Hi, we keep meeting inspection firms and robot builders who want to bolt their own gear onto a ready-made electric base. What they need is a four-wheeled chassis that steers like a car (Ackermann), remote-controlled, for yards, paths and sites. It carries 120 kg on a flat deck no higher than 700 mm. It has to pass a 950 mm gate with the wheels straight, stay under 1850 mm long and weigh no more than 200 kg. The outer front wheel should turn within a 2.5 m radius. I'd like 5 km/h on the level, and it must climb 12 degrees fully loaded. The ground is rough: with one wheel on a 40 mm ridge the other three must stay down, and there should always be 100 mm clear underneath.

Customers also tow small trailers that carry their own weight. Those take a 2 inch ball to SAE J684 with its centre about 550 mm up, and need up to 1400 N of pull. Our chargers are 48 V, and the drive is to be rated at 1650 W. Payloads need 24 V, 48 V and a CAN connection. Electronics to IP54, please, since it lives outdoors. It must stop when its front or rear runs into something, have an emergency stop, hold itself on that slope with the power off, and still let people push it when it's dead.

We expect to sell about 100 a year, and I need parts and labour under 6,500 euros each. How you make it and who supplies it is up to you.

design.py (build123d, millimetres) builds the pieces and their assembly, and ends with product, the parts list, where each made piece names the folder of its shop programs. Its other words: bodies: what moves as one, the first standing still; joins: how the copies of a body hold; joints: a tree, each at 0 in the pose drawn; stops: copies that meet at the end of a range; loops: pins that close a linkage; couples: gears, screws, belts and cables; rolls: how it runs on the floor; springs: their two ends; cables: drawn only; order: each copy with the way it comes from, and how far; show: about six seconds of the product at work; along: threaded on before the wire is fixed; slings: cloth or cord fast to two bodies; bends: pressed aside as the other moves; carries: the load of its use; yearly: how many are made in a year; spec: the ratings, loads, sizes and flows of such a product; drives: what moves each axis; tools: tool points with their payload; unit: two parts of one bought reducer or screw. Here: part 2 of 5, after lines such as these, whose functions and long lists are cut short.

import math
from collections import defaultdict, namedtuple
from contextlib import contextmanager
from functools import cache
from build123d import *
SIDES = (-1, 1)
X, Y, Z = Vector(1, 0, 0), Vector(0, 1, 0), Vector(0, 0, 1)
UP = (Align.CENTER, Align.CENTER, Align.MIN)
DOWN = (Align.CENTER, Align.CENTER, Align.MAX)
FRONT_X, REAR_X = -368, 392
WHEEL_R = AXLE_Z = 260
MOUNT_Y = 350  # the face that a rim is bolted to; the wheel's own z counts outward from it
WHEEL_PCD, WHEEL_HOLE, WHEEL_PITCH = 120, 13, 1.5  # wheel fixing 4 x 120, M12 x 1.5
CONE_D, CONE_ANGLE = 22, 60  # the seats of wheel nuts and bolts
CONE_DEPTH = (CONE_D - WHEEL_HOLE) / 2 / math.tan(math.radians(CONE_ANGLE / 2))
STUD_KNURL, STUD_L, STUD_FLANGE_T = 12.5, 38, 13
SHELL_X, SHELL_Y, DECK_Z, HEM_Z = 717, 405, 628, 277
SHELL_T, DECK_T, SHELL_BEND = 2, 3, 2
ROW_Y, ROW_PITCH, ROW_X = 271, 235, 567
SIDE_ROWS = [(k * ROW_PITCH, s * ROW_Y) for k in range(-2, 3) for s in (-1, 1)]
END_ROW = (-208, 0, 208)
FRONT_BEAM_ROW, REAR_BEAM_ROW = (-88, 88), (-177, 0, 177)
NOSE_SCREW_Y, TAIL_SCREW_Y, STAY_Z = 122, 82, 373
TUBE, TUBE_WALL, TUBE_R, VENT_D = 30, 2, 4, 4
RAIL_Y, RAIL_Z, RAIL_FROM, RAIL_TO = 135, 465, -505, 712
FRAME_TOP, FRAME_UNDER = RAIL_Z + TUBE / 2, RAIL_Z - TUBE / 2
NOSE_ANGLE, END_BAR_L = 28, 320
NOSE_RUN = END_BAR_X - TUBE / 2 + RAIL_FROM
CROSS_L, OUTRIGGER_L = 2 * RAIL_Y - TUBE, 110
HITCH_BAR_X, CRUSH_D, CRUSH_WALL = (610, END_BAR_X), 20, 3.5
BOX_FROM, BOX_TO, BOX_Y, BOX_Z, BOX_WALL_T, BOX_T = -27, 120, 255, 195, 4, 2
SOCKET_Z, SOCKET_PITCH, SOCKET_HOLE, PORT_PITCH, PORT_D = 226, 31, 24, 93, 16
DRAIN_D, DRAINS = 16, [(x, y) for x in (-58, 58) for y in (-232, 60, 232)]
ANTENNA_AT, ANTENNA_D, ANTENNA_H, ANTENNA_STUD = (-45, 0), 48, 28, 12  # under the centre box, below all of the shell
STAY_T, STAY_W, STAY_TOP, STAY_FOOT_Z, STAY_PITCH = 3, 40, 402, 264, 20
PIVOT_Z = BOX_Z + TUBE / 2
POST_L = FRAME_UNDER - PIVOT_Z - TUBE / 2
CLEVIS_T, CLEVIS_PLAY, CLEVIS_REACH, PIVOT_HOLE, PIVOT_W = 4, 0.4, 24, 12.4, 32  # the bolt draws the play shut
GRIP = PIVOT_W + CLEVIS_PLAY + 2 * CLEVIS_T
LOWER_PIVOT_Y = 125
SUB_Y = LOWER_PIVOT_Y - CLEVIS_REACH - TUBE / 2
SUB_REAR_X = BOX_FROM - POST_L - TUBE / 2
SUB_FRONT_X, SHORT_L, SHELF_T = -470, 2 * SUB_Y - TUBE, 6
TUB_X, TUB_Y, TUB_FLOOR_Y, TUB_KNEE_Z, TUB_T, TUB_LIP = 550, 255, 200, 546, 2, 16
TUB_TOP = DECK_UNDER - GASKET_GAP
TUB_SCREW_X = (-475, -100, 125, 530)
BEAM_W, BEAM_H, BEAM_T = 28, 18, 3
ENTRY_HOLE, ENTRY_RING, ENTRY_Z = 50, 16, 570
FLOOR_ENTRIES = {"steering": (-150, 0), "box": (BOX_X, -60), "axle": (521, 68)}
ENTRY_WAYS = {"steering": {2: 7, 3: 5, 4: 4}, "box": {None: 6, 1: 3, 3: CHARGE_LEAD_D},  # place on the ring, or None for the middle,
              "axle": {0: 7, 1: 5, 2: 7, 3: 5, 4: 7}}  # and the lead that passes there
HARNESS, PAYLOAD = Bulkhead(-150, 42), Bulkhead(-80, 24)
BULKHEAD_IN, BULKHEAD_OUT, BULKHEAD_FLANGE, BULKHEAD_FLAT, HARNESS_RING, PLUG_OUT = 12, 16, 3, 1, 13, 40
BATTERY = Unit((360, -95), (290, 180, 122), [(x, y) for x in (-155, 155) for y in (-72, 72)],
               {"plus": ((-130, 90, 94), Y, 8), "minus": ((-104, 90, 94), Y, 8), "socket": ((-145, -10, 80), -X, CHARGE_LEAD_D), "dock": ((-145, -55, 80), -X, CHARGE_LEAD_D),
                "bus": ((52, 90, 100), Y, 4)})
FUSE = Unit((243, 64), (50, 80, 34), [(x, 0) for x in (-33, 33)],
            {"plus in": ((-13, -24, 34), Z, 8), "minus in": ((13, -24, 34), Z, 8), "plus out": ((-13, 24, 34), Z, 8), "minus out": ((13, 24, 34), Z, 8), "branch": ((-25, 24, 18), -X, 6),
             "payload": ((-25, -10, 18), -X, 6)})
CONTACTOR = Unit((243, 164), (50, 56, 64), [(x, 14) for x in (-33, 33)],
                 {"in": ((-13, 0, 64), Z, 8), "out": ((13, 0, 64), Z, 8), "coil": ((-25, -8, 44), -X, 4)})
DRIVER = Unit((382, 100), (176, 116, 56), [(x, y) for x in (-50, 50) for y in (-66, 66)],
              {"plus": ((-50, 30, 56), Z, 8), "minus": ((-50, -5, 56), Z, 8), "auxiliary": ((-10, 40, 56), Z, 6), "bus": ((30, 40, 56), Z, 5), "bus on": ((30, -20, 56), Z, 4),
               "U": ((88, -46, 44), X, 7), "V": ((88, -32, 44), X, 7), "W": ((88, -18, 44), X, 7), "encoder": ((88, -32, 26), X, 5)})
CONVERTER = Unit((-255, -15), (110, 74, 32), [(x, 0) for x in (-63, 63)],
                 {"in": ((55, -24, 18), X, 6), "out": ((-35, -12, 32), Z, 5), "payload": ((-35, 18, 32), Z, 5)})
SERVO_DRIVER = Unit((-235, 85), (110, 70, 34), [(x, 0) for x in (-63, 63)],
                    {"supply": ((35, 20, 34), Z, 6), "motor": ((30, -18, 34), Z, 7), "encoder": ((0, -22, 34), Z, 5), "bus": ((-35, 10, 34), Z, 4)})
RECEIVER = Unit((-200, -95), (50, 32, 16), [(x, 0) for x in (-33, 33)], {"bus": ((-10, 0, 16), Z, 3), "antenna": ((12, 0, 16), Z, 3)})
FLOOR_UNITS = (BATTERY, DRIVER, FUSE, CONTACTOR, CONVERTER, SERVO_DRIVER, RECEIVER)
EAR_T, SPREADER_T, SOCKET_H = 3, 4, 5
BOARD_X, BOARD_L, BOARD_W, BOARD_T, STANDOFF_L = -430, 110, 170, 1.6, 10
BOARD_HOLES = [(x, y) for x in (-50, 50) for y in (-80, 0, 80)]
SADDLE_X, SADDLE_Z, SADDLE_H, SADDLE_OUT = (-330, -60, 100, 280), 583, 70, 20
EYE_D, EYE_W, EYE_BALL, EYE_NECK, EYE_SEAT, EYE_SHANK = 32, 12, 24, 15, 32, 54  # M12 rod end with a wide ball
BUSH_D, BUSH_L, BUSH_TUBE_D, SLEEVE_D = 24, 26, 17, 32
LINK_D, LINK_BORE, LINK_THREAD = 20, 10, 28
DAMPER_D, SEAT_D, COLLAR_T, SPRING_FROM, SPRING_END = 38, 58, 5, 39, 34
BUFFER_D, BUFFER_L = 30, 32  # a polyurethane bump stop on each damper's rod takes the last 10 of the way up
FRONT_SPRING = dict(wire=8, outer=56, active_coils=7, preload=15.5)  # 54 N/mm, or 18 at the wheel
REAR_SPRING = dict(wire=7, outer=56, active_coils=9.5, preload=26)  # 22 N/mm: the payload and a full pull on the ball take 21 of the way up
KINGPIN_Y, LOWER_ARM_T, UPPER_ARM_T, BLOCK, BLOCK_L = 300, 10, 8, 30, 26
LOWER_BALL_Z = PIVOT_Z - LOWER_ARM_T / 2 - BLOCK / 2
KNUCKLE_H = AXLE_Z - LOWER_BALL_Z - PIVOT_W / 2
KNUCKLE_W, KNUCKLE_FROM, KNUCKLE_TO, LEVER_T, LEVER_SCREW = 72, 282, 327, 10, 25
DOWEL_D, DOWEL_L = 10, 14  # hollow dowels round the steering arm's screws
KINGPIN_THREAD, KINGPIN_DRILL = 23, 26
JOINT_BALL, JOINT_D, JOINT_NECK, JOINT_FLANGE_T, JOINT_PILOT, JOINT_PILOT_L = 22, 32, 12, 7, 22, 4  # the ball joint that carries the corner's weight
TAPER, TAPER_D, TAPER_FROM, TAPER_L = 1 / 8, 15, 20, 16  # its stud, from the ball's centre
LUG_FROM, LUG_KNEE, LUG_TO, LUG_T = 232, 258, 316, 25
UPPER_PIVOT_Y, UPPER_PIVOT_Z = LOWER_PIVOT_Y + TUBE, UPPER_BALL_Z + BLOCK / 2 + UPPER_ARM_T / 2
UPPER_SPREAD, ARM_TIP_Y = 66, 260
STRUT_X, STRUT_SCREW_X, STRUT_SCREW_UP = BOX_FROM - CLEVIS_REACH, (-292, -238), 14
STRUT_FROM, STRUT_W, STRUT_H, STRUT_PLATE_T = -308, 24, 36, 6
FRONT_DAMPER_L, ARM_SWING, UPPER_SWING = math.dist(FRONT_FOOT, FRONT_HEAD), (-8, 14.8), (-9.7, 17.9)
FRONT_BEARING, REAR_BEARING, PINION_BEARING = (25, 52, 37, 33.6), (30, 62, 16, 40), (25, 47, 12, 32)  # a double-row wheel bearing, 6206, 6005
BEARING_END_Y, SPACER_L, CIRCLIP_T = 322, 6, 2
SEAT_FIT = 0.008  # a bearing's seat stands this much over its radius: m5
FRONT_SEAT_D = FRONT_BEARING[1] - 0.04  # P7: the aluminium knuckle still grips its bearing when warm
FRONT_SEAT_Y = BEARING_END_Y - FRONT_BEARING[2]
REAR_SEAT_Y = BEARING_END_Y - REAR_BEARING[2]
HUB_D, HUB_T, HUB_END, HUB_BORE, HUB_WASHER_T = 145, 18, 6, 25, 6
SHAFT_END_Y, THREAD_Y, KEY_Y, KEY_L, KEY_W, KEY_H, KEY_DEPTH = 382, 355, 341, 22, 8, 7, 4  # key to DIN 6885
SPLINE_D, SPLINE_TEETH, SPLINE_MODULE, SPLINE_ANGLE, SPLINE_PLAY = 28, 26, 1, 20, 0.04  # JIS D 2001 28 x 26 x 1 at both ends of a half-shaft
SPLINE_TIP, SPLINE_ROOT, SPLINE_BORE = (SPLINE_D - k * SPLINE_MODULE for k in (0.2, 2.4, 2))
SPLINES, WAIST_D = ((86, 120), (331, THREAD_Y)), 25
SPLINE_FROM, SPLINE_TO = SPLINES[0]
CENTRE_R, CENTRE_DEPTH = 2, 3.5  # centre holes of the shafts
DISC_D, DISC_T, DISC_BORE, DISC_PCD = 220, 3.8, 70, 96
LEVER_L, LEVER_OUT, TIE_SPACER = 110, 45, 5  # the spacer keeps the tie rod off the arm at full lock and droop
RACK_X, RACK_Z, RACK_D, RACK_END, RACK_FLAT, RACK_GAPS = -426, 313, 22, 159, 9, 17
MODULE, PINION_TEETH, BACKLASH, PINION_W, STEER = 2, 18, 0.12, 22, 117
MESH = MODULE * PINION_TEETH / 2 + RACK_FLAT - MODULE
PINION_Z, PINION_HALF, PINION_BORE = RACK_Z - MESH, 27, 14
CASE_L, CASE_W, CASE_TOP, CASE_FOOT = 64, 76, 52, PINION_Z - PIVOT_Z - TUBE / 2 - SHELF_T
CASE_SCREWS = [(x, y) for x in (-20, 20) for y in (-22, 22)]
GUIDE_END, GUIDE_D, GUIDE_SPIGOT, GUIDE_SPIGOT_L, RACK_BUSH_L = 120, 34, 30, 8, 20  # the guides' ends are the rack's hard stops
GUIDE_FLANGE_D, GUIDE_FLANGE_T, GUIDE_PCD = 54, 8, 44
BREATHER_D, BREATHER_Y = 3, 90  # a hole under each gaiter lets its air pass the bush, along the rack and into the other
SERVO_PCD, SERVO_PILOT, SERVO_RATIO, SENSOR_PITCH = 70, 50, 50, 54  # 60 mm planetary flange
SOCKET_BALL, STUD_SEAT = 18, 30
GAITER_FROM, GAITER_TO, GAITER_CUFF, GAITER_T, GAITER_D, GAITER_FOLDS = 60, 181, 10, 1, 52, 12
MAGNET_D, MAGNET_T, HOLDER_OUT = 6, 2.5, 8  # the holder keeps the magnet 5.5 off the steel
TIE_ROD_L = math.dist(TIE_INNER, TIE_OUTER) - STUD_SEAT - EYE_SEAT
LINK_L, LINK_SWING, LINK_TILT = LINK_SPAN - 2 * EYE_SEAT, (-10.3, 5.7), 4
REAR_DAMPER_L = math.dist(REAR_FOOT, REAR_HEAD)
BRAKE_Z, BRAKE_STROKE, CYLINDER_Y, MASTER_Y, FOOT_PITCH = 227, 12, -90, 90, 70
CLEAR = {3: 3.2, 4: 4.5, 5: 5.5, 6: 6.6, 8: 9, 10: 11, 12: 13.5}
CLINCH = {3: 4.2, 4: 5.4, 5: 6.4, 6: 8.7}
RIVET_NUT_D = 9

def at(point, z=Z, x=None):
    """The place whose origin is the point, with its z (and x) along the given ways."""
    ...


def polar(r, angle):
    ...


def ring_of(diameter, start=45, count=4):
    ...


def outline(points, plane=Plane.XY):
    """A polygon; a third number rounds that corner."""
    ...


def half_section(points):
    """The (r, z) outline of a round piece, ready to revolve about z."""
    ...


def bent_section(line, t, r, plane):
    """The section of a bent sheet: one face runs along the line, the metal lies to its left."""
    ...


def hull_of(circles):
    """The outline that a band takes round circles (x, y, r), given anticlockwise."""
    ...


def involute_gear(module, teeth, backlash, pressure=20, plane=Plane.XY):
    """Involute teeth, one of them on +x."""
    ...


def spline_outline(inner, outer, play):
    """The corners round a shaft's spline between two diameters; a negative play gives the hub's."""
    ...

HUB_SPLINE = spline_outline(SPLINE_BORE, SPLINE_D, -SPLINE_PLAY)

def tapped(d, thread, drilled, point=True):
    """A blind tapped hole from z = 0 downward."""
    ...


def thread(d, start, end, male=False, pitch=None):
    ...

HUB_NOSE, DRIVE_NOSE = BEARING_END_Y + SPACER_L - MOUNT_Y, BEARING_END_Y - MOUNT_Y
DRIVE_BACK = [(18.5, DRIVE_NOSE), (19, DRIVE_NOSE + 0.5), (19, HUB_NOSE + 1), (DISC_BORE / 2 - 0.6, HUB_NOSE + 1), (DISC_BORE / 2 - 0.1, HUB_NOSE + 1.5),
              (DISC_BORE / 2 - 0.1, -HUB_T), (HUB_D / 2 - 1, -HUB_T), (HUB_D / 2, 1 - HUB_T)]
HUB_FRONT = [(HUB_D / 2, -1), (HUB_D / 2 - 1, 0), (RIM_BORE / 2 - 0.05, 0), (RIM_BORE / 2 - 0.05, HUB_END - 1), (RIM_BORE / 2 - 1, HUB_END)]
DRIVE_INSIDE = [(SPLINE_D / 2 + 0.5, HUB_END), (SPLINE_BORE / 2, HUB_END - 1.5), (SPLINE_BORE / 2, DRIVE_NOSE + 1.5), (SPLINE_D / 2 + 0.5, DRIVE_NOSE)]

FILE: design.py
@cache
def make_drive_hub():
    """The brake's 270 N m a wheel press its spline's flanks with 50 MPa."""
    with BuildPart() as hub:
        revolve(half_section(DRIVE_BACK + HUB_FRONT + DRIVE_INSIDE), Axis.Z)
        extrude(outline(HUB_SPLINE), -DRIVE_NOSE, both=True, mode=Mode.SUBTRACT)
        with Locations(ring_of(WHEEL_PCD, 0)):
            Hole(6)
        with Locations(ring_of(DISC_PCD)):
            Hole(4)
    return hub.part


WHEEL_CONE = [(WHEEL_HOLE / 2, -CONE_DEPTH), (CONE_D / 2, 0)]


@cache
def make_wheel_bolt():
    with BuildPart() as bolt:
        add(hexagon(CONE_D, 14))
        revolve(half_section([(0, -30), (6, -30), (6, -CONE_DEPTH), *WHEEL_CONE, (0, 0)]), Axis.Z)
    return bolt.part


@cache
def make_wheel_nut():
    with BuildPart() as nut:
        add(hexagon(19, 11))
        revolve(half_section([(0, -CONE_DEPTH), *WHEEL_CONE, (CONE_D / 2, 1), (9, 1), (9, 24, 8.9), (0, 24)]), Axis.Z)
        with Locations((0, 0, 15)):
            Cylinder(6, 30, align=DOWN, mode=Mode.SUBTRACT)
    return nut.part


@cache
def make_wheel_stud():
    """Its head bears on z = 0; the knurl is drawn as pressed in."""
    with BuildPart() as stud:
        revolve(half_section([(0, -STUD_L), (5.4, -STUD_L), (6, 0.6 - STUD_L), (6, -11), (STUD_KNURL / 2, -10), (STUD_KNURL / 2, 0), (10, 0), (10, 3), (9, 4), (0, 4)]), Axis.Z)
    return stud.part


# ======================================================================== frame
VENT = lambda x: [(VENT_D, (x, 0, -TUBE / 2), Z)]
TUBES = {  # length, bevels at start and end, holes (diameter, mouth, way in) each through one wall
    "Rail": (RAIL_TO - RAIL_FROM, (-NOSE_ANGLE / 2, 0), [(RIVET_NUT_D, (x - RAIL_FROM, 0, TUBE / 2), -Z) for x in TUB_SCREW_X]),
    "Nose tube": (NOSE_RUN / math.cos(math.radians(NOSE_ANGLE)), (NOSE_ANGLE, NOSE_ANGLE / 2), VENT(100)),
    "Nose bar": (END_BAR_L, (0, 0), [(RIVET_NUT_D, (END_BAR_L / 2 + s * NOSE_SCREW_Y, TUBE / 2, 0), -Y) for s in SIDES]),
    "Hitch bar": (END_BAR_L, (0, 0), [(RIVET_NUT_D, (END_BAR_L / 2 + s * TAIL_SCREW_Y, -TUBE / 2, 0), Y) for s in SIDES]
                  + [(CRUSH_D + 0.25, (END_BAR_L / 2, 0, s * TUBE / 2), -Z * s) for s in SIDES]),
    "Cross tube": (CROSS_L, (0, 0), VENT(CROSS_L / 2)),
    "Post": (POST_L, (0, 0), VENT(POST_L / 4)),
    "Short tube": (SHORT_L, (0, 0), VENT(SHORT_L / 2)),
    "Outrigger": (OUTRIGGER_L, (0, 0), []),
    "Lower rail": (SUB_REAR_X + TUBE / 2 - SUB_FRONT_X, (0, 0), [])}


@cache
def frame_tube(name):
    """A square tube along x from the origin."""
    length, (first, last), holes = TUBES[name]
    with BuildPart() as tube:
        with BuildSketch(Plane.YZ.offset(-TUBE)):
            RectangleRounded(TUBE, TUBE, TUBE_R)
            RectangleRounded(TUBE - 2 * TUBE_WALL, TUBE - 2 * TUBE_WALL, TUBE_R - TUBE_WALL, mode=Mode.SUBTRACT)
        extrude(amount=length + 2 * TUBE)
        split(bisect_by=Plane((0, 0, 0), z_dir=X.rotate(Axis.Y, first)))
        split(bisect_by=Plane((length, 0, 0), z_dir=X.rotate(Axis.Y, last)), keep=Keep.BOTTOM)
        for d, mouth, way in holes:
            with Locations(at(mouth, -way)):
                Hole(d / 2, 2 * TUBE_WALL)
    return tube.part


def make_rail():
    return frame_tube("Rail")


def make_nose_tube():
    return frame_tube("Nose tube")


def make_nose_bar():
    return frame_tube("Nose bar")


def make_hitch_bar():
    return frame_tube("Hitch bar")


def make_crush_sleeve():
    """It keeps a hitch bolt from flattening its bar."""
    return ring(CRUSH_D - 2 * CRUSH_WALL, CRUSH_D, TUBE)


def make_cross_tube():
    return frame_tube("Cross tube")


def make_post():
    return frame_tube("Post")


def make_short_tube():
    return frame_tube("Short tube")


def make_outrigger():
    return frame_tube("Outrigger")


def make_lower_rail():
    return frame_tube("Lower rail")


@cache
def make_clevis():
    """Its back lies on z = 0, its bolt along x."""
    top = CLEVIS_REACH + TUBE / 2
    with BuildPart() as clevis:
        extrude(bent_section([(-GRIP / 2, top), (-GRIP / 2, 0), (GRIP / 2, 0), (GRIP / 2, top)], CLEVIS_T, CLEVIS_T, Plane.XZ), TUBE / 2, both=True)
        fillet(clevis.edges().filter_by(Axis.X).group_by(Axis.Z)[-1], 12)
        with Locations(at((0, 0, CLEVIS_REACH), X)):
            Cylinder(PIVOT_HOLE / 2, 2 * GRIP, mode=Mode.SUBTRACT)
    return clevis.part


@cache
def make_box_wall():
    height = FRAME_UNDER - BOX_Z
    with BuildPart() as wall:
        with BuildSketch():
            with Locations((0, height / 2)):
                RectangleRounded(2 * BOX_Y, height, 2 * BOX_T)
            with Locations((0, height / 2 + 12)):
                RectangleRounded(340, 150, 30, mode=Mode.SUBTRACT)
        extrude(amount=BOX_WALL_T / 2, both=True)
    return wall.part


SOCKET_SCREWS = [(u * SOCKET_PITCH / 2, v * SOCKET_PITCH / 2) for u in SIDES for v in SIDES]
BRAKE_SCREWS = [y + s * FOOT_PITCH / 2 for y in (CYLINDER_Y, MASTER_Y) for s in SIDES]


@cache
def make_box_trough():
    height = FRAME_UNDER - BOX_Z
    with BuildPart() as trough:
        extrude(bent_section([(-BOX_Y, height), (-BOX_Y, 0), (BOX_Y, 0), (BOX_Y, height)], BOX_T, BOX_T, Plane.YZ), (BOX_TO - BOX_FROM) / 2 - BOX_WALL_T, both=True)
        with Locations(at((0, -BOX_Y, SOCKET_Z - BOX_Z), -Y, X)):
            Hole(SOCKET_HOLE / 2, BOX_T)
            with Locations(SOCKET_SCREWS):
                Hole(CLINCH[4] / 2, BOX_T)
            with Locations([(s * PORT_PITCH / 2, 3) for s in SIDES]):
                Hole(PORT_D / 2, BOX_T)
        with Locations([at((u * STAY_PITCH / 2, s * BOX_Y, STAY_FOOT_Z - BOX_Z), Y * s) for s in SIDES for u in SIDES]):
            Hole(CLINCH[6] / 2, BOX_T)
        with Locations([(0, y, BOX_T) for y in BRAKE_SCREWS]):
            Hole(CLEAR[6] / 2, BOX_T)
        with Locations([(*p, BOX_T) for p in DRAINS]):
            Hole(DRAIN_D / 2, BOX_T)
        with Locations((*ANTENNA_AT, BOX_T)):
            Hole(ANTENNA_STUD / 2 + 0.2, BOX_T)
    return trough.part


STAY_REACH = SHELL_Y - SHELL_T - BOX_Y


@cache
def make_skirt_stay():
    foot, tip, top = STAY_FOOT_Z - STAY_Z - 10, -8, STAY_TOP - STAY_Z
    with BuildPart() as stay:
        extrude(bent_section([(STAY_REACH, tip), (STAY_REACH, top), (0, top), (0, foot)], STAY_T, STAY_T, Plane.YZ), STAY_W / 2, both=True)
        with Locations(at((0, STAY_REACH, 0), Y)):
            Hole(CLINCH[6] / 2, STAY_T)
        with Locations([at((u * STAY_PITCH / 2, 0, STAY_FOOT_Z - STAY_Z), -Y) for u in SIDES]):
            Hole(CLEAR[6] / 2, STAY_T)
    return stay.part


@cache
def make_steering_shelf():
    with BuildPart() as shelf:
        with BuildSketch():
            RectangleRounded(CASE_L + 6, 2 * SUB_Y + 6, 5)
            with Locations(CASE_SCREWS):
                Circle(CLEAR[8] / 2, mode=Mode.SUBTRACT)
        extrude(amount=SHELF_T)
    return shelf.part


# ======================================================================== tub and electrics
TUB_H, TUB_KNEE = TUB_TOP - FRAME_TOP, TUB_KNEE_Z - FRAME_TOP
unit_screws = lambda unit: [(unit.middle[0] + x, unit.middle[1] + y) for x, y in unit.holes]


@cache
def make_tub():
    """The knees keep it clear of the steered tyres."""
    half = [(TUB_FLOOR_Y, 0), (TUB_Y, TUB_KNEE), (TUB_Y, TUB_H - TUB_T), (ROW_Y + TUB_LIP, TUB_H - TUB_T)]
    holes = {ENTRY_HOLE: list(FLOOR_ENTRIES.values()), CLEAR[6]: [(x, s * RAIL_Y) for x in TUB_SCREW_X for s in SIDES],
             CLINCH[5]: [p for unit in FLOOR_UNITS for p in unit_screws(unit)], CLINCH[3]: [(BOARD_X + x, y) for x, y in BOARD_HOLES]}
    with BuildPart() as tub:
        extrude(bent_section([(-y, z) for y, z in half[::-1]] + half, TUB_T, TUB_T, Plane.YZ), TUB_X, both=True)
        with Locations([(0, s * (TUB_Y + TUB_T + ROW_Y + TUB_LIP) / 2, TUB_H) for s in SIDES]):
            Box(2 * (ROW_X + TUB_LIP), ROW_Y + TUB_LIP - TUB_Y - TUB_T, TUB_T, align=DOWN)  # the flanges run on, to carry the gasket round the corners
        for d, spots in holes.items():
            with Locations([(x, y, TUB_T) for x, y in spots]):
                Hole(d / 2, TUB_T)
        with Locations([(x, y, TUB_H) for x, y in SIDE_ROWS]):
            Hole(CLINCH[6] / 2, TUB_T)
    return tub.part


def flatted(d, play=0.0):
    """A bulkhead socket's barrel, with the flat that keeps it from turning."""
    with BuildSketch() as sketch:
        Circle(d / 2 + play)
        with Locations((0, d / 2 + play - BULKHEAD_FLAT)):
            Rectangle(d, d, align=(Align.CENTER, Align.MIN), mode=Mode.SUBTRACT)
    return sketch.sketch


@cache
def make_tub_end():
    """Its inner face lies on x = 0."""
    with BuildPart() as end:
        extrude(bent_section([(ROW_X - TUB_X + TUB_LIP, TUB_H), (0, TUB_H), (0, 0)], TUB_T, TUB_T, Plane.XZ), TUB_Y, both=True)
        with Locations((2 * TUB_T, 0, TUB_H)):
            Box(ROW_X + TUB_LIP - TUB_X - 2 * TUB_T, 2 * (TUB_Y + TUB_T), TUB_T, align=(Align.MIN, Align.CENTER, Align.MAX))  # out to the tub's flanges
        for s in SIDES:
            extrude(outline([(s * TUB_FLOOR_Y, 0), (s * TUB_Y, 0), (s * TUB_Y, TUB_KNEE)], Plane.YZ), TUB_T, both=True, mode=Mode.SUBTRACT)
        for y, d in (HARNESS, PAYLOAD):
            extrude(at((0, y, ENTRY_Z - FRAME_TOP), X, Y) * flatted(d, 0.2), TUB_T, both=True, mode=Mode.SUBTRACT)
        with Locations([(ROW_X - TUB_X, y, TUB_H) for y in END_ROW]):
            Hole(CLINCH[6] / 2, TUB_T)
    return end.part


def deck_beam(row):
    with BuildPart() as beam:
        extrude(bent_section([(BEAM_W / 2, -BEAM_H), (BEAM_W / 2, 0), (-BEAM_W / 2, 0), (-BEAM_W / 2, -BEAM_H)], BEAM_T, BEAM_T, Plane.XZ), TUB_Y - TUB_T, both=True)
        with Locations([(0, y) for y in row]):
            Hole(CLINCH[6] / 2, BEAM_T)
    return beam.part


@cache
def make_front_beam():
    return deck_beam(FRONT_BEAM_ROW)


@cache
def make_rear_beam():
    return deck_beam(REAR_BEAM_ROW)


@cache
def cable_entry(name):
    r = ENTRY_HOLE / 2
    with BuildPart() as entry:
        revolve(half_section([(0, -5), (r - 1, -5), (r + 2, -2.5), (r + 2, -TUB_T), (r, -TUB_T), (r, 0), (r + 4, 0), (r + 4, 3, 1.5), (0, 3)]), Axis.Z)
        for k, d in ENTRY_WAYS[name].items():
            with Locations((0, 0) if k is None else polar(ENTRY_RING, 60 * k)):
                Hole(d / 2)
    return entry.part


@cache
def bulkhead_socket(d):
    """Its sealed flange bears on z = 0 from outside."""
    with BuildPart() as socket:
        extrude(flatted(d), -BULKHEAD_IN)
        Cylinder(d / 2 + 4, BULKHEAD_FLANGE, align=UP)
        Cylinder(d / 2, BULKHEAD_OUT, align=UP)
        chamfer(socket.edges().group_by(Axis.Z)[-1], 0.5)
        with Locations((0, 0, BULKHEAD_OUT)):
            Hole(d / 2 - 3, 10)
            Box(3, d / 2 - 1.5, 10, align=(Align.CENTER, Align.MIN, Align.MAX), mode=Mode.SUBTRACT)  # keyway
    return socket.part


@cache
def bulkhead_plug(d, length):
    """A plug or a blanking cap, with its coupling ring; it lies as its socket does."""
    with BuildPart() as plug_:
        revolve(half_section([(0, BULKHEAD_OUT), (d / 2, BULKHEAD_OUT), (d / 2, 6), (d / 2 + 3, 6), (d / 2 + 3, BULKHEAD_OUT + 3), (d / 2 - 2, BULKHEAD_OUT + 4), (d / 2 - 2, length), (0, length)]), Axis.Z)
        with Locations((0, 0, 6)), PolarLocations(d / 2 + 3, 8):
            Box(2, 4, BULKHEAD_OUT, align=UP, mode=Mode.SUBTRACT)
    return plug_.part


@cache
def make_antenna():
    with BuildPart() as antenna:
        revolve(half_section([(0, -12), (ANTENNA_STUD / 2, -12), (ANTENNA_STUD / 2, 0), (ANTENNA_D / 2, 0), (ANTENNA_D / 2 - 4, ANTENNA_H, 8), (0, ANTENNA_H)]), Axis.Z)
    return antenna.part


@cache
def make_cable_saddle():
    """Its foot lies on z = 0; the leads run along y."""
    with BuildPart() as saddle:
        with BuildSketch(Plane.XZ):
            with Locations((0, SADDLE_OUT / 2)):
                RectangleRounded(SADDLE_H, SADDLE_OUT, 1)
                RectangleRounded(SADDLE_H - 4, SADDLE_OUT - 3, 1, mode=Mode.SUBTRACT)
        extrude(amount=8, both=True)
    return saddle.part


@cache
def make_heat_spreader():
    length, width, _ = DRIVER.size
    with BuildPart() as plate:
        with BuildSketch():
            RectangleRounded(length + 6, width + 36, 6)
            with Locations(DRIVER.holes):
                Circle(CLEAR[5] / 2, mode=Mode.SUBTRACT)
        extrude(amount=SPREADER_T)
    return plate.part


@cache
def lead_socket(d):
    """The keyed socket for a lead's plug; the case's face is z = 0."""
    with BuildPart() as socket:
        with Locations((0, 0, SOCKET_H)):
            Cylinder(d / 2 + 3, SOCKET_H + 2, align=DOWN)
            Hole(d / 2 + 1, SOCKET_H)
            Box(d, 2, SOCKET_H, align=(Align.MIN, Align.CENTER, Align.MAX), mode=Mode.SUBTRACT)
    return socket.part


def cased_unit(unit, fins=0):
    """The outside of a bought electric unit: its case, cooling fins, the ears that it is screwed down by, and keyed sockets."""
    (length, width, height), holes = unit.size, unit.holes
    with BuildPart() as case:
        with BuildSketch():
            RectangleRounded(length, width, 5)
        extrude(amount=height)
        fillet(case.edges().group_by(Axis.Z)[-1], 2)
        if fins:
            with Locations((0, 0, height)), GridLocations(1, (width - 16) / (fins - 1), 1, fins):
                Box(length, 4, 12, mode=Mode.SUBTRACT)
        with BuildSketch():
            for x, y in holes:
                root = (0, y) if abs(x) > length / 2 else (x, 0)
                with Locations(((x + root[0]) / 2, (y + root[1]) / 2)):
                    SlotCenterToCenter(math.dist((x, y), root), 16, rotation=0 if root[0] == 0 else 90)
            with Locations(holes):
                Circle(CLEAR[5] / 2, mode=Mode.SUBTRACT)
        extrude(amount=EAR_T)
        for point, way, d in unit.sockets.values():
            with Locations(at(Vector(point) + way * SOCKET_H, way)):
                Cylinder(d / 2 + 3, SOCKET_H + 7, align=DOWN)
                Hole(d / 2 + 1, SOCKET_H)
                Box(d, 2, SOCKET_H, align=(Align.MIN, Align.CENTER, Align.MAX), mode=Mode.SUBTRACT)  # keyway
    return case.part


@cache
def make_battery():
    with BuildPart() as battery:
        add(cased_unit(BATTERY))
        with Locations([(x, 0, BATTERY.size[2]) for x in (-100, 100)]):
            Box(30, 100, 30, mode=Mode.SUBTRACT)  # hand holds
    return battery.part


@cache
def make_motor_driver():
    return cased_unit(DRIVER, fins=12)


@cache
def make_fuse():
    return cased_unit(FUSE)


@cache
def make_contactor():
    return cased_unit(CONTACTOR)


@cache
def make_converter():
    return cased_unit(CONVERTER, fins=8)


@cache
def make_servo_driver():
    return cased_unit(SERVO_DRIVER, fins=7)


@cache
def make_receiver():
    return cased_unit(RECEIVER)


@cache
def make_controller_board():
    with BuildPart() as board:
        with BuildSketch():
            RectangleRounded(BOARD_L, BOARD_W, 3)
            with Locations(BOARD_HOLES):
                Circle(CLEAR[3] / 2, mode=Mode.SUBTRACT)
        extrude(amount=BOARD_T)
    return board.part


@cache
def make_charging_socket():
    with BuildPart() as socket:
        with BuildSketch():
            RectangleRounded(SOCKET_PITCH + 8, SOCKET_PITCH + 8, 4)
            with Locations(SOCKET_SCREWS):
                Circle(CLEAR[4] / 2, mode=Mode.SUBTRACT)
        extrude(amount=3)
        revolve(half_section([(0, -24), (SOCKET_HOLE / 2 - 0.3, -24), (SOCKET_HOLE / 2 - 0.3, 3), (16, 3), (16, 15, 2), (3, 15), (3, 17), (0, 17)]), Axis.Z)
    return socket.part


# ======================================================================== brake unit; its axis is z, its foot lies toward -x
BRAKE_UP, ROD_THREAD = BRAKE_Z - BOX_Z - BOX_T, 10
FOOT_THREADS = [thread(6, (-BRAKE_UP, 0, s * FOOT_PITCH / 2), (12 - BRAKE_UP, 0, s * FOOT_PITCH / 2)) for s in SIDES]


@cache
def make_brake_cylinder():
    with BuildPart() as case:
        Box(2 * BRAKE_UP, 44, 130)
        fillet(case.edges().filter_by(Axis.Z), 6)
        with Locations((BRAKE_UP + 17, 0, -15)):
            Cylinder(19, 100)  # its motor
        with Locations(at((BRAKE_UP + 36, 0, FLOOR_ENTRIES["box"][1] - CYLINDER_Y), X)):
            add(lead_socket(6))
        revolve(half_section([(0, 20), (11.05, 20), (11.05, 30 + BRAKE_STROKE), (7.05, 30 + BRAKE_STROKE), (7.05, 65), (0, 65)]), Axis.Z, mode=Mode.SUBTRACT)
        with Locations([at(t["from"], -X) for t in FOOT_THREADS]):
            Hole(3, 12)
    return case.part


@cache
def make_brake_rod():
    end = MASTER_Y - CYLINDER_Y - 50 + ROD_THREAD
    with BuildPart() as rod:
        revolve(half_section([(0, 20), (11, 20), (11, 30), (7, 30), (7, 90), (4, 90), (4, end), (0, end)]), Axis.Z)
    return rod.part


@cache
def make_master_cylinder():
    with BuildPart() as body:
        Cylinder(17, 110)
        with Locations((-BRAKE_UP / 2, 0, 0)):
            Box(BRAKE_UP, 22, 90)
        with Locations(at((12, 0, 10), X)):
            Cylinder(9, 18, align=UP)
        with Locations(at((30, 0, 10), X)):
            Cylinder(22, 50, align=UP)  # reservoir
        revolve(half_section([(0, -55), (5, -55), (5, -50), (8, -50), (8, 5), (0, 5)]), Axis.Z, mode=Mode.SUBTRACT)
        with Locations([at(t["from"], -X) for t in FOOT_THREADS]):
            Hole(3, 12)
    return body.part


@cache
def make_master_piston():
    with BuildPart() as piston:
        revolve(half_section([(0, ROD_THREAD - 49), (4, ROD_THREAD - 49), (4, -50), (7.95, -50), (7.95, -10), (0, -10)]), Axis.Z)
    return piston.part


# ======================================================================== rod ends, bushes, links and dampers
@cache
def eye():
    with BuildPart() as ring_:
        Cylinder(EYE_D / 2, EYE_W)
        chamfer(ring_.edges(), 1.5)
    return ring_.part


@cache
def make_rod_end():
    """The bolt runs along z, the shank along x."""
    with BuildPart() as end:
        add(eye())
        with Locations(at((8, 0, 0), X)):
            Cylinder(6, EYE_SHANK - 8, align=UP)
        Sphere(EYE_BALL / 2 + 0.03, mode=Mode.SUBTRACT)
    return end.part


@cache
def make_eye_ball():
    half = [(EYE_NECK / 2, 0), (EYE_NECK / 2, 12), (9, 14), (9, PIVOT_W / 2), (0, PIVOT_W / 2)]
    with BuildPart() as ball:
        revolve(half_section(half[1:] + [(r, -z) for r, z in half[:0:-1]]), Axis.Z)
        Sphere(EYE_BALL / 2)
        Hole(6.03)
    return ball.part


@cache
def make_arm_bush():
    """One of a pair: its flange lies between the sleeve's end and the clevis."""
    bore, seat, end = BUSH_TUBE_D / 2 + 0.03, BUSH_D / 2 + 0.15, PIVOT_W / 2 - 0.05
    with BuildPart() as bush:
        revolve(half_section([(bore, 0.5), (seat - 1, 0.5), (seat, 2), (seat, BUSH_L / 2), (15, BUSH_L / 2), (15, end), (bore, end)]), Axis.Z)
    return bush.part


@cache
def make_bush_tube():
    return ring(12.1, BUSH_TUBE_D, PIVOT_W, -PIVOT_W / 2)


def tube_section(bore, outside, length, start=0.0, edge=0.5):
    """The half section of a ring with broken edges: its outside and its inside, each from the start to the end."""
    side = lambda r, way: [(r + way * edge, start), (r, start + edge), (r, start + length - edge), (r + way * edge, start + length)]
    return side(outside / 2, -1), side(bore / 2, 1)


def turned_ring(sizes):
    outside, inside = tube_section(*sizes)
    with BuildPart() as part:
        revolve(half_section(outside + inside[::-1]), Axis.Z)
    return part.part


PIVOT_SLEEVE = (BUSH_D, SLEEVE_D, BUSH_L, -BUSH_L / 2)
FRONT_SPACER = (HUB_BORE + 0.1, 33, SPACER_L, 0, 0.3)


@cache
def make_pivot_sleeve():
    return turned_ring(PIVOT_SLEEVE)


@cache
def make_front_spacer():
    return turned_ring(FRONT_SPACER)


def tapped_tube(length):
    with BuildPart() as tube:
        Cylinder(LINK_D / 2, length, align=UP)
        chamfer(tube.edges(), 1)
        Hole(LINK_BORE / 2)
        with Locations(at((0, 0, 0), -Z), at((0, 0, length))):
            add(tapped(12, LINK_THREAD, LINK_THREAD + 6, False), mode=Mode.SUBTRACT)
    return tube.part


@cache
def make_link():
    return tapped_tube(LINK_L)


@cache
def make_tie_rod():
    return tapped_tube(TIE_ROD_L)


def piston_at(stroke):
    return 24 + stroke.bump


buffer_at = lambda length: length - SPRING_END - 4 - BUFFER_L


@cache
def damper_body(length, stroke):
    """The lower eye lies at the origin with its bolt along x; its head meets the bump stop well before the piston reaches the bore's end."""
    top, head = piston_at(stroke) + 10 + stroke.droop, buffer_at(length) - stroke.free
    with BuildPart() as body:
        add(eye(), rotation=(0, 90, 0))
        revolve(half_section([(0, 13), (5, 13), (5, 19), (DAMPER_D / 2 - 3, 21), (DAMPER_D / 2, 24), (DAMPER_D / 2, head), (6.03, head),
                              (6.03, top), (14.03, top), (14.03, 24), (0, 24)]), Axis.Z)
        Sphere(EYE_BALL / 2 + 0.03, mode=Mode.SUBTRACT)
    return body.part


@cache
def damper_rod(length, stroke):
    piston, seat = piston_at(stroke), length - SPRING_END
    with BuildPart() as rod:
        revolve(half_section([(0, piston), (14, piston), (14, piston + 10), (6, piston + 10), (6, seat - 4), (19.5, seat - 4), (19.5, seat), (SEAT_D / 2, seat),
                              (SEAT_D / 2, seat + 4), (10, seat + 8), (5, length - 19), (5, length - 13), (0, length - 13)]), Axis.Z)
        with Locations((0, 0, length)):
            add(eye(), rotation=(0, 90, 0))
            Sphere(EYE_BALL / 2 + 0.03, mode=Mode.SUBTRACT)
    return rod.part


@cache
def make_bump_stop():
    r = BUFFER_D / 2
    with BuildPart() as buffer:
        revolve(half_section([(6, 0), (r - 4, 0, 2), (r, 8, 4), (r - 2, BUFFER_L / 2, 4), (r, BUFFER_L - 10, 4), (r, BUFFER_L), (6, BUFFER_L)]), Axis.Z)
    return buffer.part


@cache
def make_preload_collar():
    with BuildPart() as collar:
        add(ring(DAMPER_D, SEAT_D, COLLAR_T))
        with PolarLocations(SEAT_D / 2, 6):
            Box(5, 6, 10, mode=Mode.SUBTRACT)
    return collar.part


fitted_length = lambda damper: damper - SPRING_FROM - SPRING_END


@cache
def make_front_spring():
    return ring(FRONT_SPRING["outer"] - 2 * FRONT_SPRING["wire"], FRONT_SPRING["outer"], fitted_length(FRONT_DAMPER_L))


@cache
def make_rear_spring():
    return ring(REAR_SPRING["outer"] - 2 * REAR_SPRING["wire"], REAR_SPRING["outer"], fitted_length(REAR_DAMPER_L))


# ======================================================================== front suspension; flat pieces have x to the rear and y outward, but the strut's plate has y up
STRUT_PLATE_Y = LOWER_PIVOT_Y + STRUT_W / 2

STRUT_PLATE_X = (STRUT_FROM - 16, STRUT_SCREW_X[1] + 20)


@cache
def make_lower_arm():
    neck, edge, tip = SLEEVE_D / 2, STRUT_PLATE_Y + STRUT_PLATE_T - LOWER_PIVOT_Y, ARM_TIP_Y - LOWER_PIVOT_Y
    start, end = (x - FRONT_X for x in STRUT_PLATE_X)
    with BuildPart() as arm:
        with BuildSketch():
            add(outline([(-11, neck), (11, neck), (11, neck + 8, 4), (start - 8, neck + 8, 4), (start, edge), (end - 6, edge), (end - 6, edge + 14, 8),
                         (27, tip, 10), (-27, tip, 8), (-27, 50, 20), (-11, neck + 12, 8)]))
            add(outline([(24, 46, 8), (100, 42, 5), (24, 100, 5)]), mode=Mode.SUBTRACT)
        extrude(amount=LOWER_ARM_T / 2, both=True)
    return arm.part


@cache
def make_upper_arm():
    neck, tip = SLEEVE_D / 2, ARM_TIP_Y - UPPER_PIVOT_Y
    half = [(18, 72, 16), (36, 48, 30), (UPPER_SPREAD - 11, neck + 8, 4), (UPPER_SPREAD - 11, neck), (UPPER_SPREAD + 11, neck), (UPPER_SPREAD + 11, neck + 18, 15), (26, tip, 10)]
    with BuildPart() as arm:
        extrude(outline(half + [(-u, *rest) for u, *rest in half[::-1]]), UPPER_ARM_T / 2, both=True)
    return arm.part


@cache
def make_joint_block():
    """The rod end's lock nut seats on z = 0."""
    with BuildPart() as block:
        Box(BLOCK, BLOCK, BLOCK_L, align=DOWN)
        Hole(6)
    return block.part


LUG_TOP, LUG_UNDER = PIVOT_Z - LOWER_ARM_T / 2 - LOWER_BALL_Z, -TAPER_FROM - TAPER_L
LUG_OUTLINE = [(LUG_FROM - KINGPIN_Y, LUG_TOP), (LUG_FROM - KINGPIN_Y, -12, 12), (LUG_KNEE - KINGPIN_Y, LUG_UNDER, 12), (LUG_TO - KINGPIN_Y, LUG_UNDER, 3),
               (LUG_TO - KINGPIN_Y, -TAPER_FROM, 3), (LUG_KNEE - KINGPIN_Y, -TAPER_FROM, 12), (LUG_KNEE - KINGPIN_Y, LUG_TOP)]
TAPER_END_D = TAPER_D - TAPER * TAPER_L


def lug_blank():
    with BuildPart() as blank:
        extrude(outline(LUG_OUTLINE), LUG_T / 2, both=True)
    return blank.part


@cache
def make_joint_lug():
    """It hangs under the lower arm and takes the ball joint's stud; the origin is the ball, x runs outward and y is up."""
    with BuildPart() as lug:
        add(lug_blank())
        with Locations(at((0, LUG_UNDER, 0), Y)):
            Cone(TAPER_END_D / 2, TAPER_D / 2, TAPER_L, align=UP, mode=Mode.SUBTRACT)
    return lug.part


JOINT_TOP = AXLE_Z - KNUCKLE_H - LOWER_BALL_Z


@cache
def make_ball_joint():
    """The origin is the ball; the flange and its pilot go under the knuckle, and the stud hangs in the socket's lower half."""
    with BuildPart() as housing:
        with BuildSketch(Plane.XY.offset(JOINT_TOP)):
            add(hull_of([(-LEVER_SCREW, 0, 8), (0, 0, JOINT_D / 2 + 1), (LEVER_SCREW, 0, 8), (0, 0, JOINT_D / 2 + 1)]))
            with Locations([(s * LEVER_SCREW, 0) for s in SIDES]):
                Circle(CLEAR[8] / 2, mode=Mode.SUBTRACT)
        extrude(amount=-JOINT_FLANGE_T)
        Cylinder(JOINT_D / 2, JOINT_TOP, align=UP)
        Cylinder(JOINT_PILOT / 2 - 0.02, JOINT_TOP + JOINT_PILOT_L - 0.5, align=UP)
        Sphere(JOINT_D / 2, arc_size2=0, align=DOWN)
        Sphere(JOINT_BALL / 2 + 0.03, mode=Mode.SUBTRACT)
        revolve(half_section([(0, 0), (8.5, -7), (10.5, -12.5), (10.5, -20), (0, -20)]), Axis.Z, mode=Mode.SUBTRACT)  # the mouth lets the stud lean
    return housing.part


@cache
def make_joint_stud():
    end, seated = LUG_UNDER - 17, TAPER_END_D / 2 + TAPER / 2
    with BuildPart() as stud:
        Sphere(JOINT_BALL / 2)
        revolve(half_section([(0, end), (6, end), (6, LUG_UNDER + 1), (seated, LUG_UNDER + 1), (TAPER_D / 2, -TAPER_FROM), (JOINT_NECK / 2, 4 - TAPER_FROM), (JOINT_NECK / 2, 0), (0, 0)]), Axis.Z)
    return stud.part


@cache
def make_joint_boot():
    """It sits on the stud and wipes the housing's dome."""
    with BuildPart() as boot:
        revolve(half_section([(TAPER_D / 2, -TAPER_FROM), (13, -TAPER_FROM, 2), (17, -12, 4), (17, -6), (JOINT_NECK / 2, -6), (JOINT_NECK / 2, 4 - TAPER_FROM)]), Axis.Z)
        Sphere(JOINT_D / 2 + 0.03, mode=Mode.SUBTRACT)
    return boot.part


@cache
def make_strut_plate():
    with BuildPart() as plate:
        with BuildSketch():
            with Locations((sum(STRUT_PLATE_X) / 2 - STRUT_X, 7)):
                RectangleRounded(STRUT_PLATE_X[1] - STRUT_PLATE_X[0], 42, 5)
            with Locations([(x - STRUT_X, STRUT_SCREW_UP) for x in STRUT_SCREW_X]):
                Circle(CLEAR[10] / 2, mode=Mode.SUBTRACT)
        extrude(amount=STRUT_PLATE_T / 2, both=True)
    return plate.part


STRUT_L, STRUT_UP = STRUT_X - EYE_SEAT - STRUT_FROM, 6


@cache
def make_strut():
    """The rear leg of the lower arm; its origin is the ball of its rod end."""
    with BuildPart() as strut:
        with Locations((-EYE_SEAT - STRUT_L / 2, STRUT_UP, 0)):
            Box(STRUT_L, STRUT_H, STRUT_W)
        with Locations([(x - STRUT_X, STRUT_SCREW_UP, 0) for x in STRUT_SCREW_X]):
            Cylinder(5, STRUT_W, mode=Mode.SUBTRACT)
        with Locations(at((-EYE_SEAT, 0, 0), X)):
            add(tapped(12, LINK_THREAD, LINK_THREAD + 6), mode=Mode.SUBTRACT)
    return strut.part


KNUCKLE_OUTLINE = [(u * KNUCKLE_W / 2, v * KNUCKLE_H, 3) for u, v in ((-1, -1), (1, -1), (1, 1), (-1, 1))]
GROOVE_W, GROOVE_DEPTH, SHOULDER = 2.15, 1.5, 3  # circlip groove to DIN 472
LEVER_THREAD, LEVER_DRILL = 23, 27


@cache
def make_knuckle():
    """z runs outward along the spindle from the kingpin, y is up."""
    r, seat = FRONT_BEARING[1] / 2, FRONT_SEAT_D / 2
    with BuildPart() as knuckle:
        extrude(outline(KNUCKLE_OUTLINE, Plane.XY.offset(KNUCKLE_FROM - KINGPIN_Y)), KNUCKLE_TO - KNUCKLE_FROM)
        bore = [(0, KNUCKLE_FROM), (r - SHOULDER, KNUCKLE_FROM), (r - SHOULDER, FRONT_SEAT_Y), (seat, FRONT_SEAT_Y), (seat, BEARING_END_Y), (r + GROOVE_DEPTH, BEARING_END_Y),
                (r + GROOVE_DEPTH, BEARING_END_Y + GROOVE_W), (seat, BEARING_END_Y + GROOVE_W), (seat, KNUCKLE_TO - 0.5), (seat + 0.5, KNUCKLE_TO), (0, KNUCKLE_TO)]
        revolve(half_section([(u, y - KINGPIN_Y) for u, y in bore]), Axis.Z, mode=Mode.SUBTRACT)
        with Locations(at((0, KNUCKLE_H, 0), Y)):
            add(tapped(12, KINGPIN_THREAD, KINGPIN_DRILL, False), mode=Mode.SUBTRACT)
        with Locations(at((0, -KNUCKLE_H, 0), -Y)):
            Hole(JOINT_PILOT / 2, JOINT_PILOT_L)
        with Locations([at((s * LEVER_SCREW, v * KNUCKLE_H, 0), Y * v) for s in SIDES for v in SIDES]):
            add(tapped(8, LEVER_THREAD, LEVER_DRILL), mode=Mode.SUBTRACT)
        with Locations([at((s * LEVER_SCREW, KNUCKLE_H, 0), Y) for s in SIDES]):
            Hole(DOWEL_D / 2, DOWEL_L / 2)
    return knuckle.part


@cache
def make_steering_arm(dowel_hole=DOWEL_D):
    with BuildPart() as arm:
        with BuildSketch():
            spine = [(-LEVER_L, LEVER_OUT, 13), (-74, 33, 16), (-48, 6, 18), (-LEVER_SCREW, 0, 19), (LEVER_SCREW, 0, 14)]
            for pair in zip(spine, spine[1:]):
                add(hull_of(list(pair)))
            for d, spots in {PIVOT_HOLE: [(0, 0), (-LEVER_L, LEVER_OUT)], dowel_hole: [(s * LEVER_SCREW, 0) for s in SIDES]}.items():
                with Locations(spots):
                    Circle(d / 2, mode=Mode.SUBTRACT)
        extrude(amount=LEVER_T / 2, both=True)
    return arm.part


# ---- shafts; z in their profiles is the distance from the robot's middle
SHAFT_TIP = [(6.5, THREAD_Y), (6.5, THREAD_Y + 4), (8, THREAD_Y + 4), (8, SHAFT_END_Y - 1.5), (6.5, SHAFT_END_Y)]
SPINDLE = [(16, FRONT_SEAT_Y - 6), (16.5, FRONT_SEAT_Y - 5.5), (16.5, FRONT_SEAT_Y), (HUB_BORE / 2 + SEAT_FIT, FRONT_SEAT_Y), (HUB_BORE / 2 + SEAT_FIT, BEARING_END_Y),
           (HUB_BORE / 2 - 0.01, BEARING_END_Y + 1), (HUB_BORE / 2 - 0.01, THREAD_Y - 1), (HUB_BORE / 2 - 0.5, THREAD_Y)] + SHAFT_TIP
# The hob runs out in the waist and in the neck, which lie just under the splines' roots and are led into at 20 degrees.
WAIST = [(SPLINE_TIP / 2, SPLINE_TO - 4), (WAIST_D / 2, SPLINE_TO), (WAIST_D / 2, REAR_SEAT_Y - 22), (18, REAR_SEAT_Y - 10)]
NECK = [(REAR_BEARING[0] / 2 + SEAT_FIT, BEARING_END_Y - 3), (WAIST_D / 2, BEARING_END_Y + 1), (WAIST_D / 2, SPLINES[1][0]), (SPLINE_TIP / 2, SPLINES[1][0] + 4)]
HALF_SHAFT = [(SPLINE_TIP / 2 - 1, SPLINE_FROM), (SPLINE_TIP / 2, SPLINE_FROM + 1), *WAIST, (18, REAR_SEAT_Y), (REAR_BEARING[0] / 2 + SEAT_FIT, REAR_SEAT_Y),
              *NECK, (SPLINE_TIP / 2, THREAD_Y - 1), (SPLINE_TIP / 2 - 1, THREAD_Y)] + SHAFT_TIP
KEYSEAT = at((HUB_BORE / 2 - KEY_DEPTH, 0, KEY_Y - MOUNT_Y), X, Z)


def turned_shaft(profile):
    """Its origin lies in the wheel's mounting face."""
    with BuildPart() as shaft:
        centre_hole = [(CENTRE_R, SHAFT_END_Y), (0, SHAFT_END_Y - CENTRE_DEPTH)]
        revolve(half_section([(r, y - MOUNT_Y) for r, y in [(0, profile[0][1]), *profile, *centre_hole]]), Axis.Z)
    return shaft.part


@cache
def make_spindle():
    with BuildPart() as spindle:
        add(turned_shaft(SPINDLE))
        with Locations(KEYSEAT):
            add(make_key(), mode=Mode.SUBTRACT)
    return spindle.part


@cache
def make_half_shaft():
    with BuildSketch() as gaps:
        Circle(SPLINE_D / 2 + 2)
        Polygon(*spline_outline(SPLINE_ROOT, SPLINE_D, SPLINE_PLAY), align=None, mode=Mode.SUBTRACT)
    with BuildPart() as shaft:
        add(turned_shaft(HALF_SHAFT))
        for start, end in SPLINES:
            extrude(gaps.sketch.moved(Pos(0, 0, start - MOUNT_Y)), end - start, dir=Z, mode=Mode.SUBTRACT)
        with Locations((0, 0, SPLINE_FROM - MOUNT_Y)):
            Cone(CENTRE_R, 0, CENTRE_DEPTH, align=UP, mode=Mode.SUBTRACT)
    return shaft.part


@cache
def make_key():
    with BuildPart() as key:
        with BuildSketch():
            SlotOverall(KEY_L, KEY_W)
        extrude(amount=KEY_H)
    return key.part


# ======================================================================== steering gear
RACK_THREAD, RACK_TOOTHED = 20, (RACK_GAPS + 1) * math.pi * MODULE


@cache
def make_rack():
    """It lies along x with its teeth up."""
    pitch, flank = math.pi * MODULE, math.tan(math.radians(20))
    half = lambda rise: pitch / 4 + BACKLASH / 2 + rise * flank
    gap = [(s * half(rise), RACK_FLAT - MODULE + rise) for s in SIDES for rise in (1.5 * MODULE, -1.25 * MODULE)[::-s]]
    with BuildPart() as rack:
        Cylinder(RACK_D / 2, 2 * RACK_END, rotation=(0, 90, 0))
        with Locations((0, 0, RACK_FLAT)):
            Box(round(RACK_TOOTHED), RACK_D, RACK_D, align=UP, mode=Mode.SUBTRACT)
        with BuildSketch(Plane.XZ):
            with GridLocations(pitch, 1, RACK_GAPS, 1):
                Polygon(*gap, align=None)
        extrude(amount=RACK_D, both=True, mode=Mode.SUBTRACT)
        with Locations([at((s * RACK_END, 0, 0), X * s) for s in SIDES]):
            add(tapped(12, RACK_THREAD, RACK_THREAD + 6), mode=Mode.SUBTRACT)
    return rack.part


PINION_SEAT = PINION_HALF - PINION_BEARING[2]
PINION_TIP_R = MODULE * (PINION_TEETH + 2) / 2
PINION_END = [(PINION_TIP_R, PINION_W / 2), (15, PINION_W / 2), (15, PINION_SEAT), (PINION_BEARING[0] / 2 + SEAT_FIT, PINION_SEAT),
              (PINION_BEARING[0] / 2 + SEAT_FIT, PINION_HALF - 1), (PINION_BEARING[0] / 2 - 0.5, PINION_HALF)]
PINION_KEYWAY = (5, PINION_BORE / 2 + 2.3)


@cache
def make_pinion():
    with BuildPart() as pinion:
        revolve(half_section([(0, -PINION_HALF)] + [(r, -z) for r, z in PINION_END[:0:-1]] + PINION_END[1:] + [(0, PINION_HALF)]), Axis.Z)
        extrude(involute_gear(MODULE, PINION_TEETH, BACKLASH), PINION_W / 2, both=True)
        Hole(PINION_BORE / 2)
        Box(PINION_KEYWAY[1], PINION_KEYWAY[0], 2 * PINION_HALF, align=(Align.MIN, Align.CENTER, Align.CENTER), mode=Mode.SUBTRACT)
    return pinion.part


HOLDER_OUTSIDE = [(PINION_BORE / 2 - 0.55, -8), (PINION_BORE / 2 - 0.05, -7.5), (PINION_BORE / 2 - 0.05, 0), (9, 0), (9, HOLDER_OUT - 0.5), (8.5, HOLDER_OUT)]
MAGNET_SEAT = MAGNET_D + 0.1


@cache
def make_magnet_holder():
    """Its shoulder bears on the pinion's end at z = 0; aluminium leaves the magnet's field alone."""
    with BuildPart() as holder:
        revolve(half_section([(0, HOLDER_OUTSIDE[0][1]), *HOLDER_OUTSIDE, (0, HOLDER_OUT)]), Axis.Z)
        with Locations((0, 0, HOLDER_OUT)):
            Hole(MAGNET_SEAT / 2, MAGNET_T)
    return holder.part


SENSOR_BORE, PINION_SEAT_D = 36, PINION_BEARING[1] - 0.02  # the bearings' seat is N7


@cache
def make_steering_case():
    """The pinion's axis is x, the rack runs along y above it."""
    with BuildPart() as case:
        with Locations((0, 0, -CASE_FOOT)):
            Box(CASE_L, CASE_W, CASE_FOOT + CASE_TOP, align=UP)
        with Locations(at((CASE_L / 2, 0, 0), X, Y)):
            Hole(SENSOR_BORE / 2)
            Hole(PINION_SEAT_D / 2, CASE_L / 2 + PINION_HALF)
            Hole(SERVO_PILOT / 2, CASE_L / 2 - PINION_HALF)
            with Locations(ring_of(SERVO_PCD)):
                add(tapped(5, 11, 13.5), mode=Mode.SUBTRACT)
        with Locations([at((-CASE_L / 2, s * SENSOR_PITCH / 2, -8), -X) for s in SIDES]):
            add(tapped(4, 10, 12.5), mode=Mode.SUBTRACT)
        with Locations(at((0, CASE_W / 2, MESH), Y)):
            Hole(GUIDE_SPIGOT / 2)
        with Locations([at((0, s * CASE_W / 2, MESH), Y * s, X) for s in SIDES]), Locations(ring_of(GUIDE_PCD)):
            add(tapped(5, 10, 12), mode=Mode.SUBTRACT)
        with Locations([at((x, y, -CASE_FOOT), -Z) for x, y in CASE_SCREWS]):
            add(tapped(8, 17, 21), mode=Mode.SUBTRACT)
    return case.part


GUIDE_L = GUIDE_END - CASE_W / 2
GUIDE_OUTSIDE = [(GUIDE_SPIGOT / 2 - 0.5, -GUIDE_SPIGOT_L), (GUIDE_SPIGOT / 2 - 0.02, 1 - GUIDE_SPIGOT_L), (GUIDE_SPIGOT / 2 - 0.02, 0), (GUIDE_FLANGE_D / 2 - 0.5, 0), (GUIDE_FLANGE_D / 2, 0.5),
                 (GUIDE_FLANGE_D / 2, GUIDE_FLANGE_T - 0.5), (GUIDE_FLANGE_D / 2 - 0.5, GUIDE_FLANGE_T), (GUIDE_D / 2, GUIDE_FLANGE_T), (GUIDE_D / 2, GUIDE_L - 1), (GUIDE_D / 2 - 1, GUIDE_L)]
GUIDE_INSIDE = [(13, GUIDE_L), (12.5, GUIDE_L - 0.5), (12.5, GUIDE_L - 1 - RACK_BUSH_L), (11.5, GUIDE_L - 1 - RACK_BUSH_L), (11.5, -GUIDE_SPIGOT_L)]
BREATHER_AT = (GUIDE_D / 2, 0, BREATHER_Y - CASE_W / 2)


@cache
def make_rack_guide():
    with BuildPart() as guide:
        revolve(half_section(GUIDE_OUTSIDE + GUIDE_INSIDE), Axis.Z)
        with Locations((0, 0, GUIDE_FLANGE_T)), Locations(ring_of(GUIDE_PCD)):
            Hole(CLEAR[5] / 2, GUIDE_FLANGE_T)
        with Locations(at(BREATHER_AT, X)):
            Hole(BREATHER_D / 2, GUIDE_D / 2)
    return guide.part


@cache
def make_rack_socket():
    """The fixed half of an axial ball joint; it seats on the rack's end at z = 0, and at full lock meets the guide's whole end face."""
    with BuildPart() as socket:
        revolve(half_section([(0, -16), (6, -16), (6, 0), (GUIDE_D / 2 - 0.5, 0), (GUIDE_D / 2, 0.5), (GUIDE_D / 2, SOCKET_BALL + 4), (GUIDE_D / 2 - 1, SOCKET_BALL + 5), (0, SOCKET_BALL + 5)]), Axis.Z)
        with Locations((0, 0, SOCKET_BALL)):
            Sphere(11.03, mode=Mode.SUBTRACT)
        with Locations([(s * 19, 0, 7) for s in SIDES]):
            Box(8, 30, 9, mode=Mode.SUBTRACT)  # spanner flats
    return socket.part


@cache
def make_rack_gaiter():
    """From the guide to the ball joint's socket; z is the distance from the robot's middle. The rack runs in grease under it."""
    cuff, root, crest = GUIDE_D / 2, GUIDE_D / 2 + 1.5, GAITER_D / 2 - GAITER_T
    start, end = GAITER_FROM + GAITER_CUFF, GAITER_TO - GAITER_CUFF
    folds = [(crest if k % 2 else root, start + (end - start) * k / (2 * GAITER_FOLDS)) for k in range(1, 2 * GAITER_FOLDS)]
    inside = [(cuff, GAITER_FROM), (cuff, start), *folds, (cuff, end), (cuff, GAITER_TO)]
    with BuildPart() as gaiter:
        revolve(half_section(inside + [(r + GAITER_T, y) for r, y in inside[::-1]]), Axis.Z)
    return gaiter.part


@cache
def make_gaiter_clip():
    r = GUIDE_D / 2 + GAITER_T
    with BuildPart() as clip:
        add(ring(2 * r, 2 * r + 1.2, 7, -3.5))
        with Locations((r + 1.7, 0)):
            Box(2.6, 6, 7)  # the ear that is pinched shut
    return clip.part


@cache
def make_ball_stud():
    with BuildPart() as stud:
        Sphere(11)
        revolve(half_section([(0, 0), (5, 0), (5, 17), (6, 20), (6, STUD_SEAT + 22), (0, STUD_SEAT + 22)]), Axis.Z)
    return stud.part


REDUCER_L, SERVO_L = 80, 95


@cache
def make_servo_reducer():
    """Its flange lies on z = 0, with the motor behind it at +z."""
    with BuildPart() as case:
        with BuildSketch():
            RectangleRounded(60, 60, 4)
            with Locations(ring_of(SERVO_PCD)):
                Circle(CLEAR[5] / 2, mode=Mode.SUBTRACT)
        extrude(amount=8)
        Cylinder(SERVO_PILOT / 2 - 0.02, CASE_L / 2 - PINION_HALF, align=DOWN)
        Cylinder(30, REDUCER_L, align=UP)
        revolve(half_section([(0, -5), (17, -5), (17, -2), (10.03, -2), (10.03, 25), (25, 25), (25, 65), (7.1, 65), (7.1, REDUCER_L), (0, REDUCER_L)]), Axis.Z, mode=Mode.SUBTRACT)
    return case.part


@cache
def make_servo_output():
    with BuildPart() as shaft:
        revolve(half_section([(0, -35), (PINION_BORE / 2 - 0.02, -35), (PINION_BORE / 2 - 0.02, -4.5), (10, -4.5), (10, 25.1), (24, 25.1), (24, 64.9), (6, 64.9), (6, 45), (0, 45)]), Axis.Z)
        with Locations((PINION_BORE / 2 - 0.5, 0, -20)):
            Box(5, PINION_KEYWAY[0] - 0.08, 25)
    return shaft.part


@cache
def make_servo_stator():
    with BuildPart() as stator:
        with Locations(Location((0, 0, REDUCER_L), (0, 0, 45))):
            Box(60, 60, SERVO_L - 22, align=UP)
        chamfer(stator.edges().filter_by(Axis.Z), 7)
        with Locations((0, 0, REDUCER_L)):
            Cylinder(27, SERVO_L, align=UP)  # encoder cover
        for d, spot in ((7, at((37.5, 0, REDUCER_L + SERVO_L - 40), X)), (5, Pos(0, 0, REDUCER_L + SERVO_L))):
            with Locations(spot):
                add(lead_socket(d))
        revolve(half_section([(r, REDUCER_L + z) for r, z in ((0, 0), (7.03, 0), (7.03, 10), (16, 10), (16, 60), (5.03, 60), (5.03, 80), (0, 80))]), Axis.Z, mode=Mode.SUBTRACT)
    return stator.part


@cache
def make_servo_rotor():
    with BuildPart() as rotor:
        revolve(half_section([(r, REDUCER_L + z) for r, z in ((0, -34), (5.5, -34), (5.5, -14), (7, -14), (7, 10.1), (15.5, 10.1), (15.5, 59.9), (5, 59.9), (5, 79), (0, 79))]), Axis.Z)
    return rotor.part


@cache
def make_angle_sensor():
    with BuildPart() as sensor:
        with BuildSketch():
            add(hull_of([(-SENSOR_PITCH / 2, -8, 6), (SENSOR_PITCH / 2, -8, 6), (0, 0, 22)]))
            with Locations([(s * SENSOR_PITCH / 2, -8) for s in SIDES]):
                Circle(CLEAR[4] / 2, mode=Mode.SUBTRACT)
        extrude(amount=4)
        Cylinder(19, 16, align=UP)
        Cylinder(SENSOR_BORE / 2 - 0.1, 3.5, align=DOWN)
        with Locations((0, 0, PINION_HALF + HOLDER_OUT + 0.5 - CASE_L / 2)):
            Cylinder(11, 10, align=DOWN, mode=Mode.SUBTRACT)  # the chip lies 1 behind this face and 1.5 from the magnet, in some 65 mT
        with Locations((0, 0, 16)):
            add(lead_socket(4))
    return sensor.part
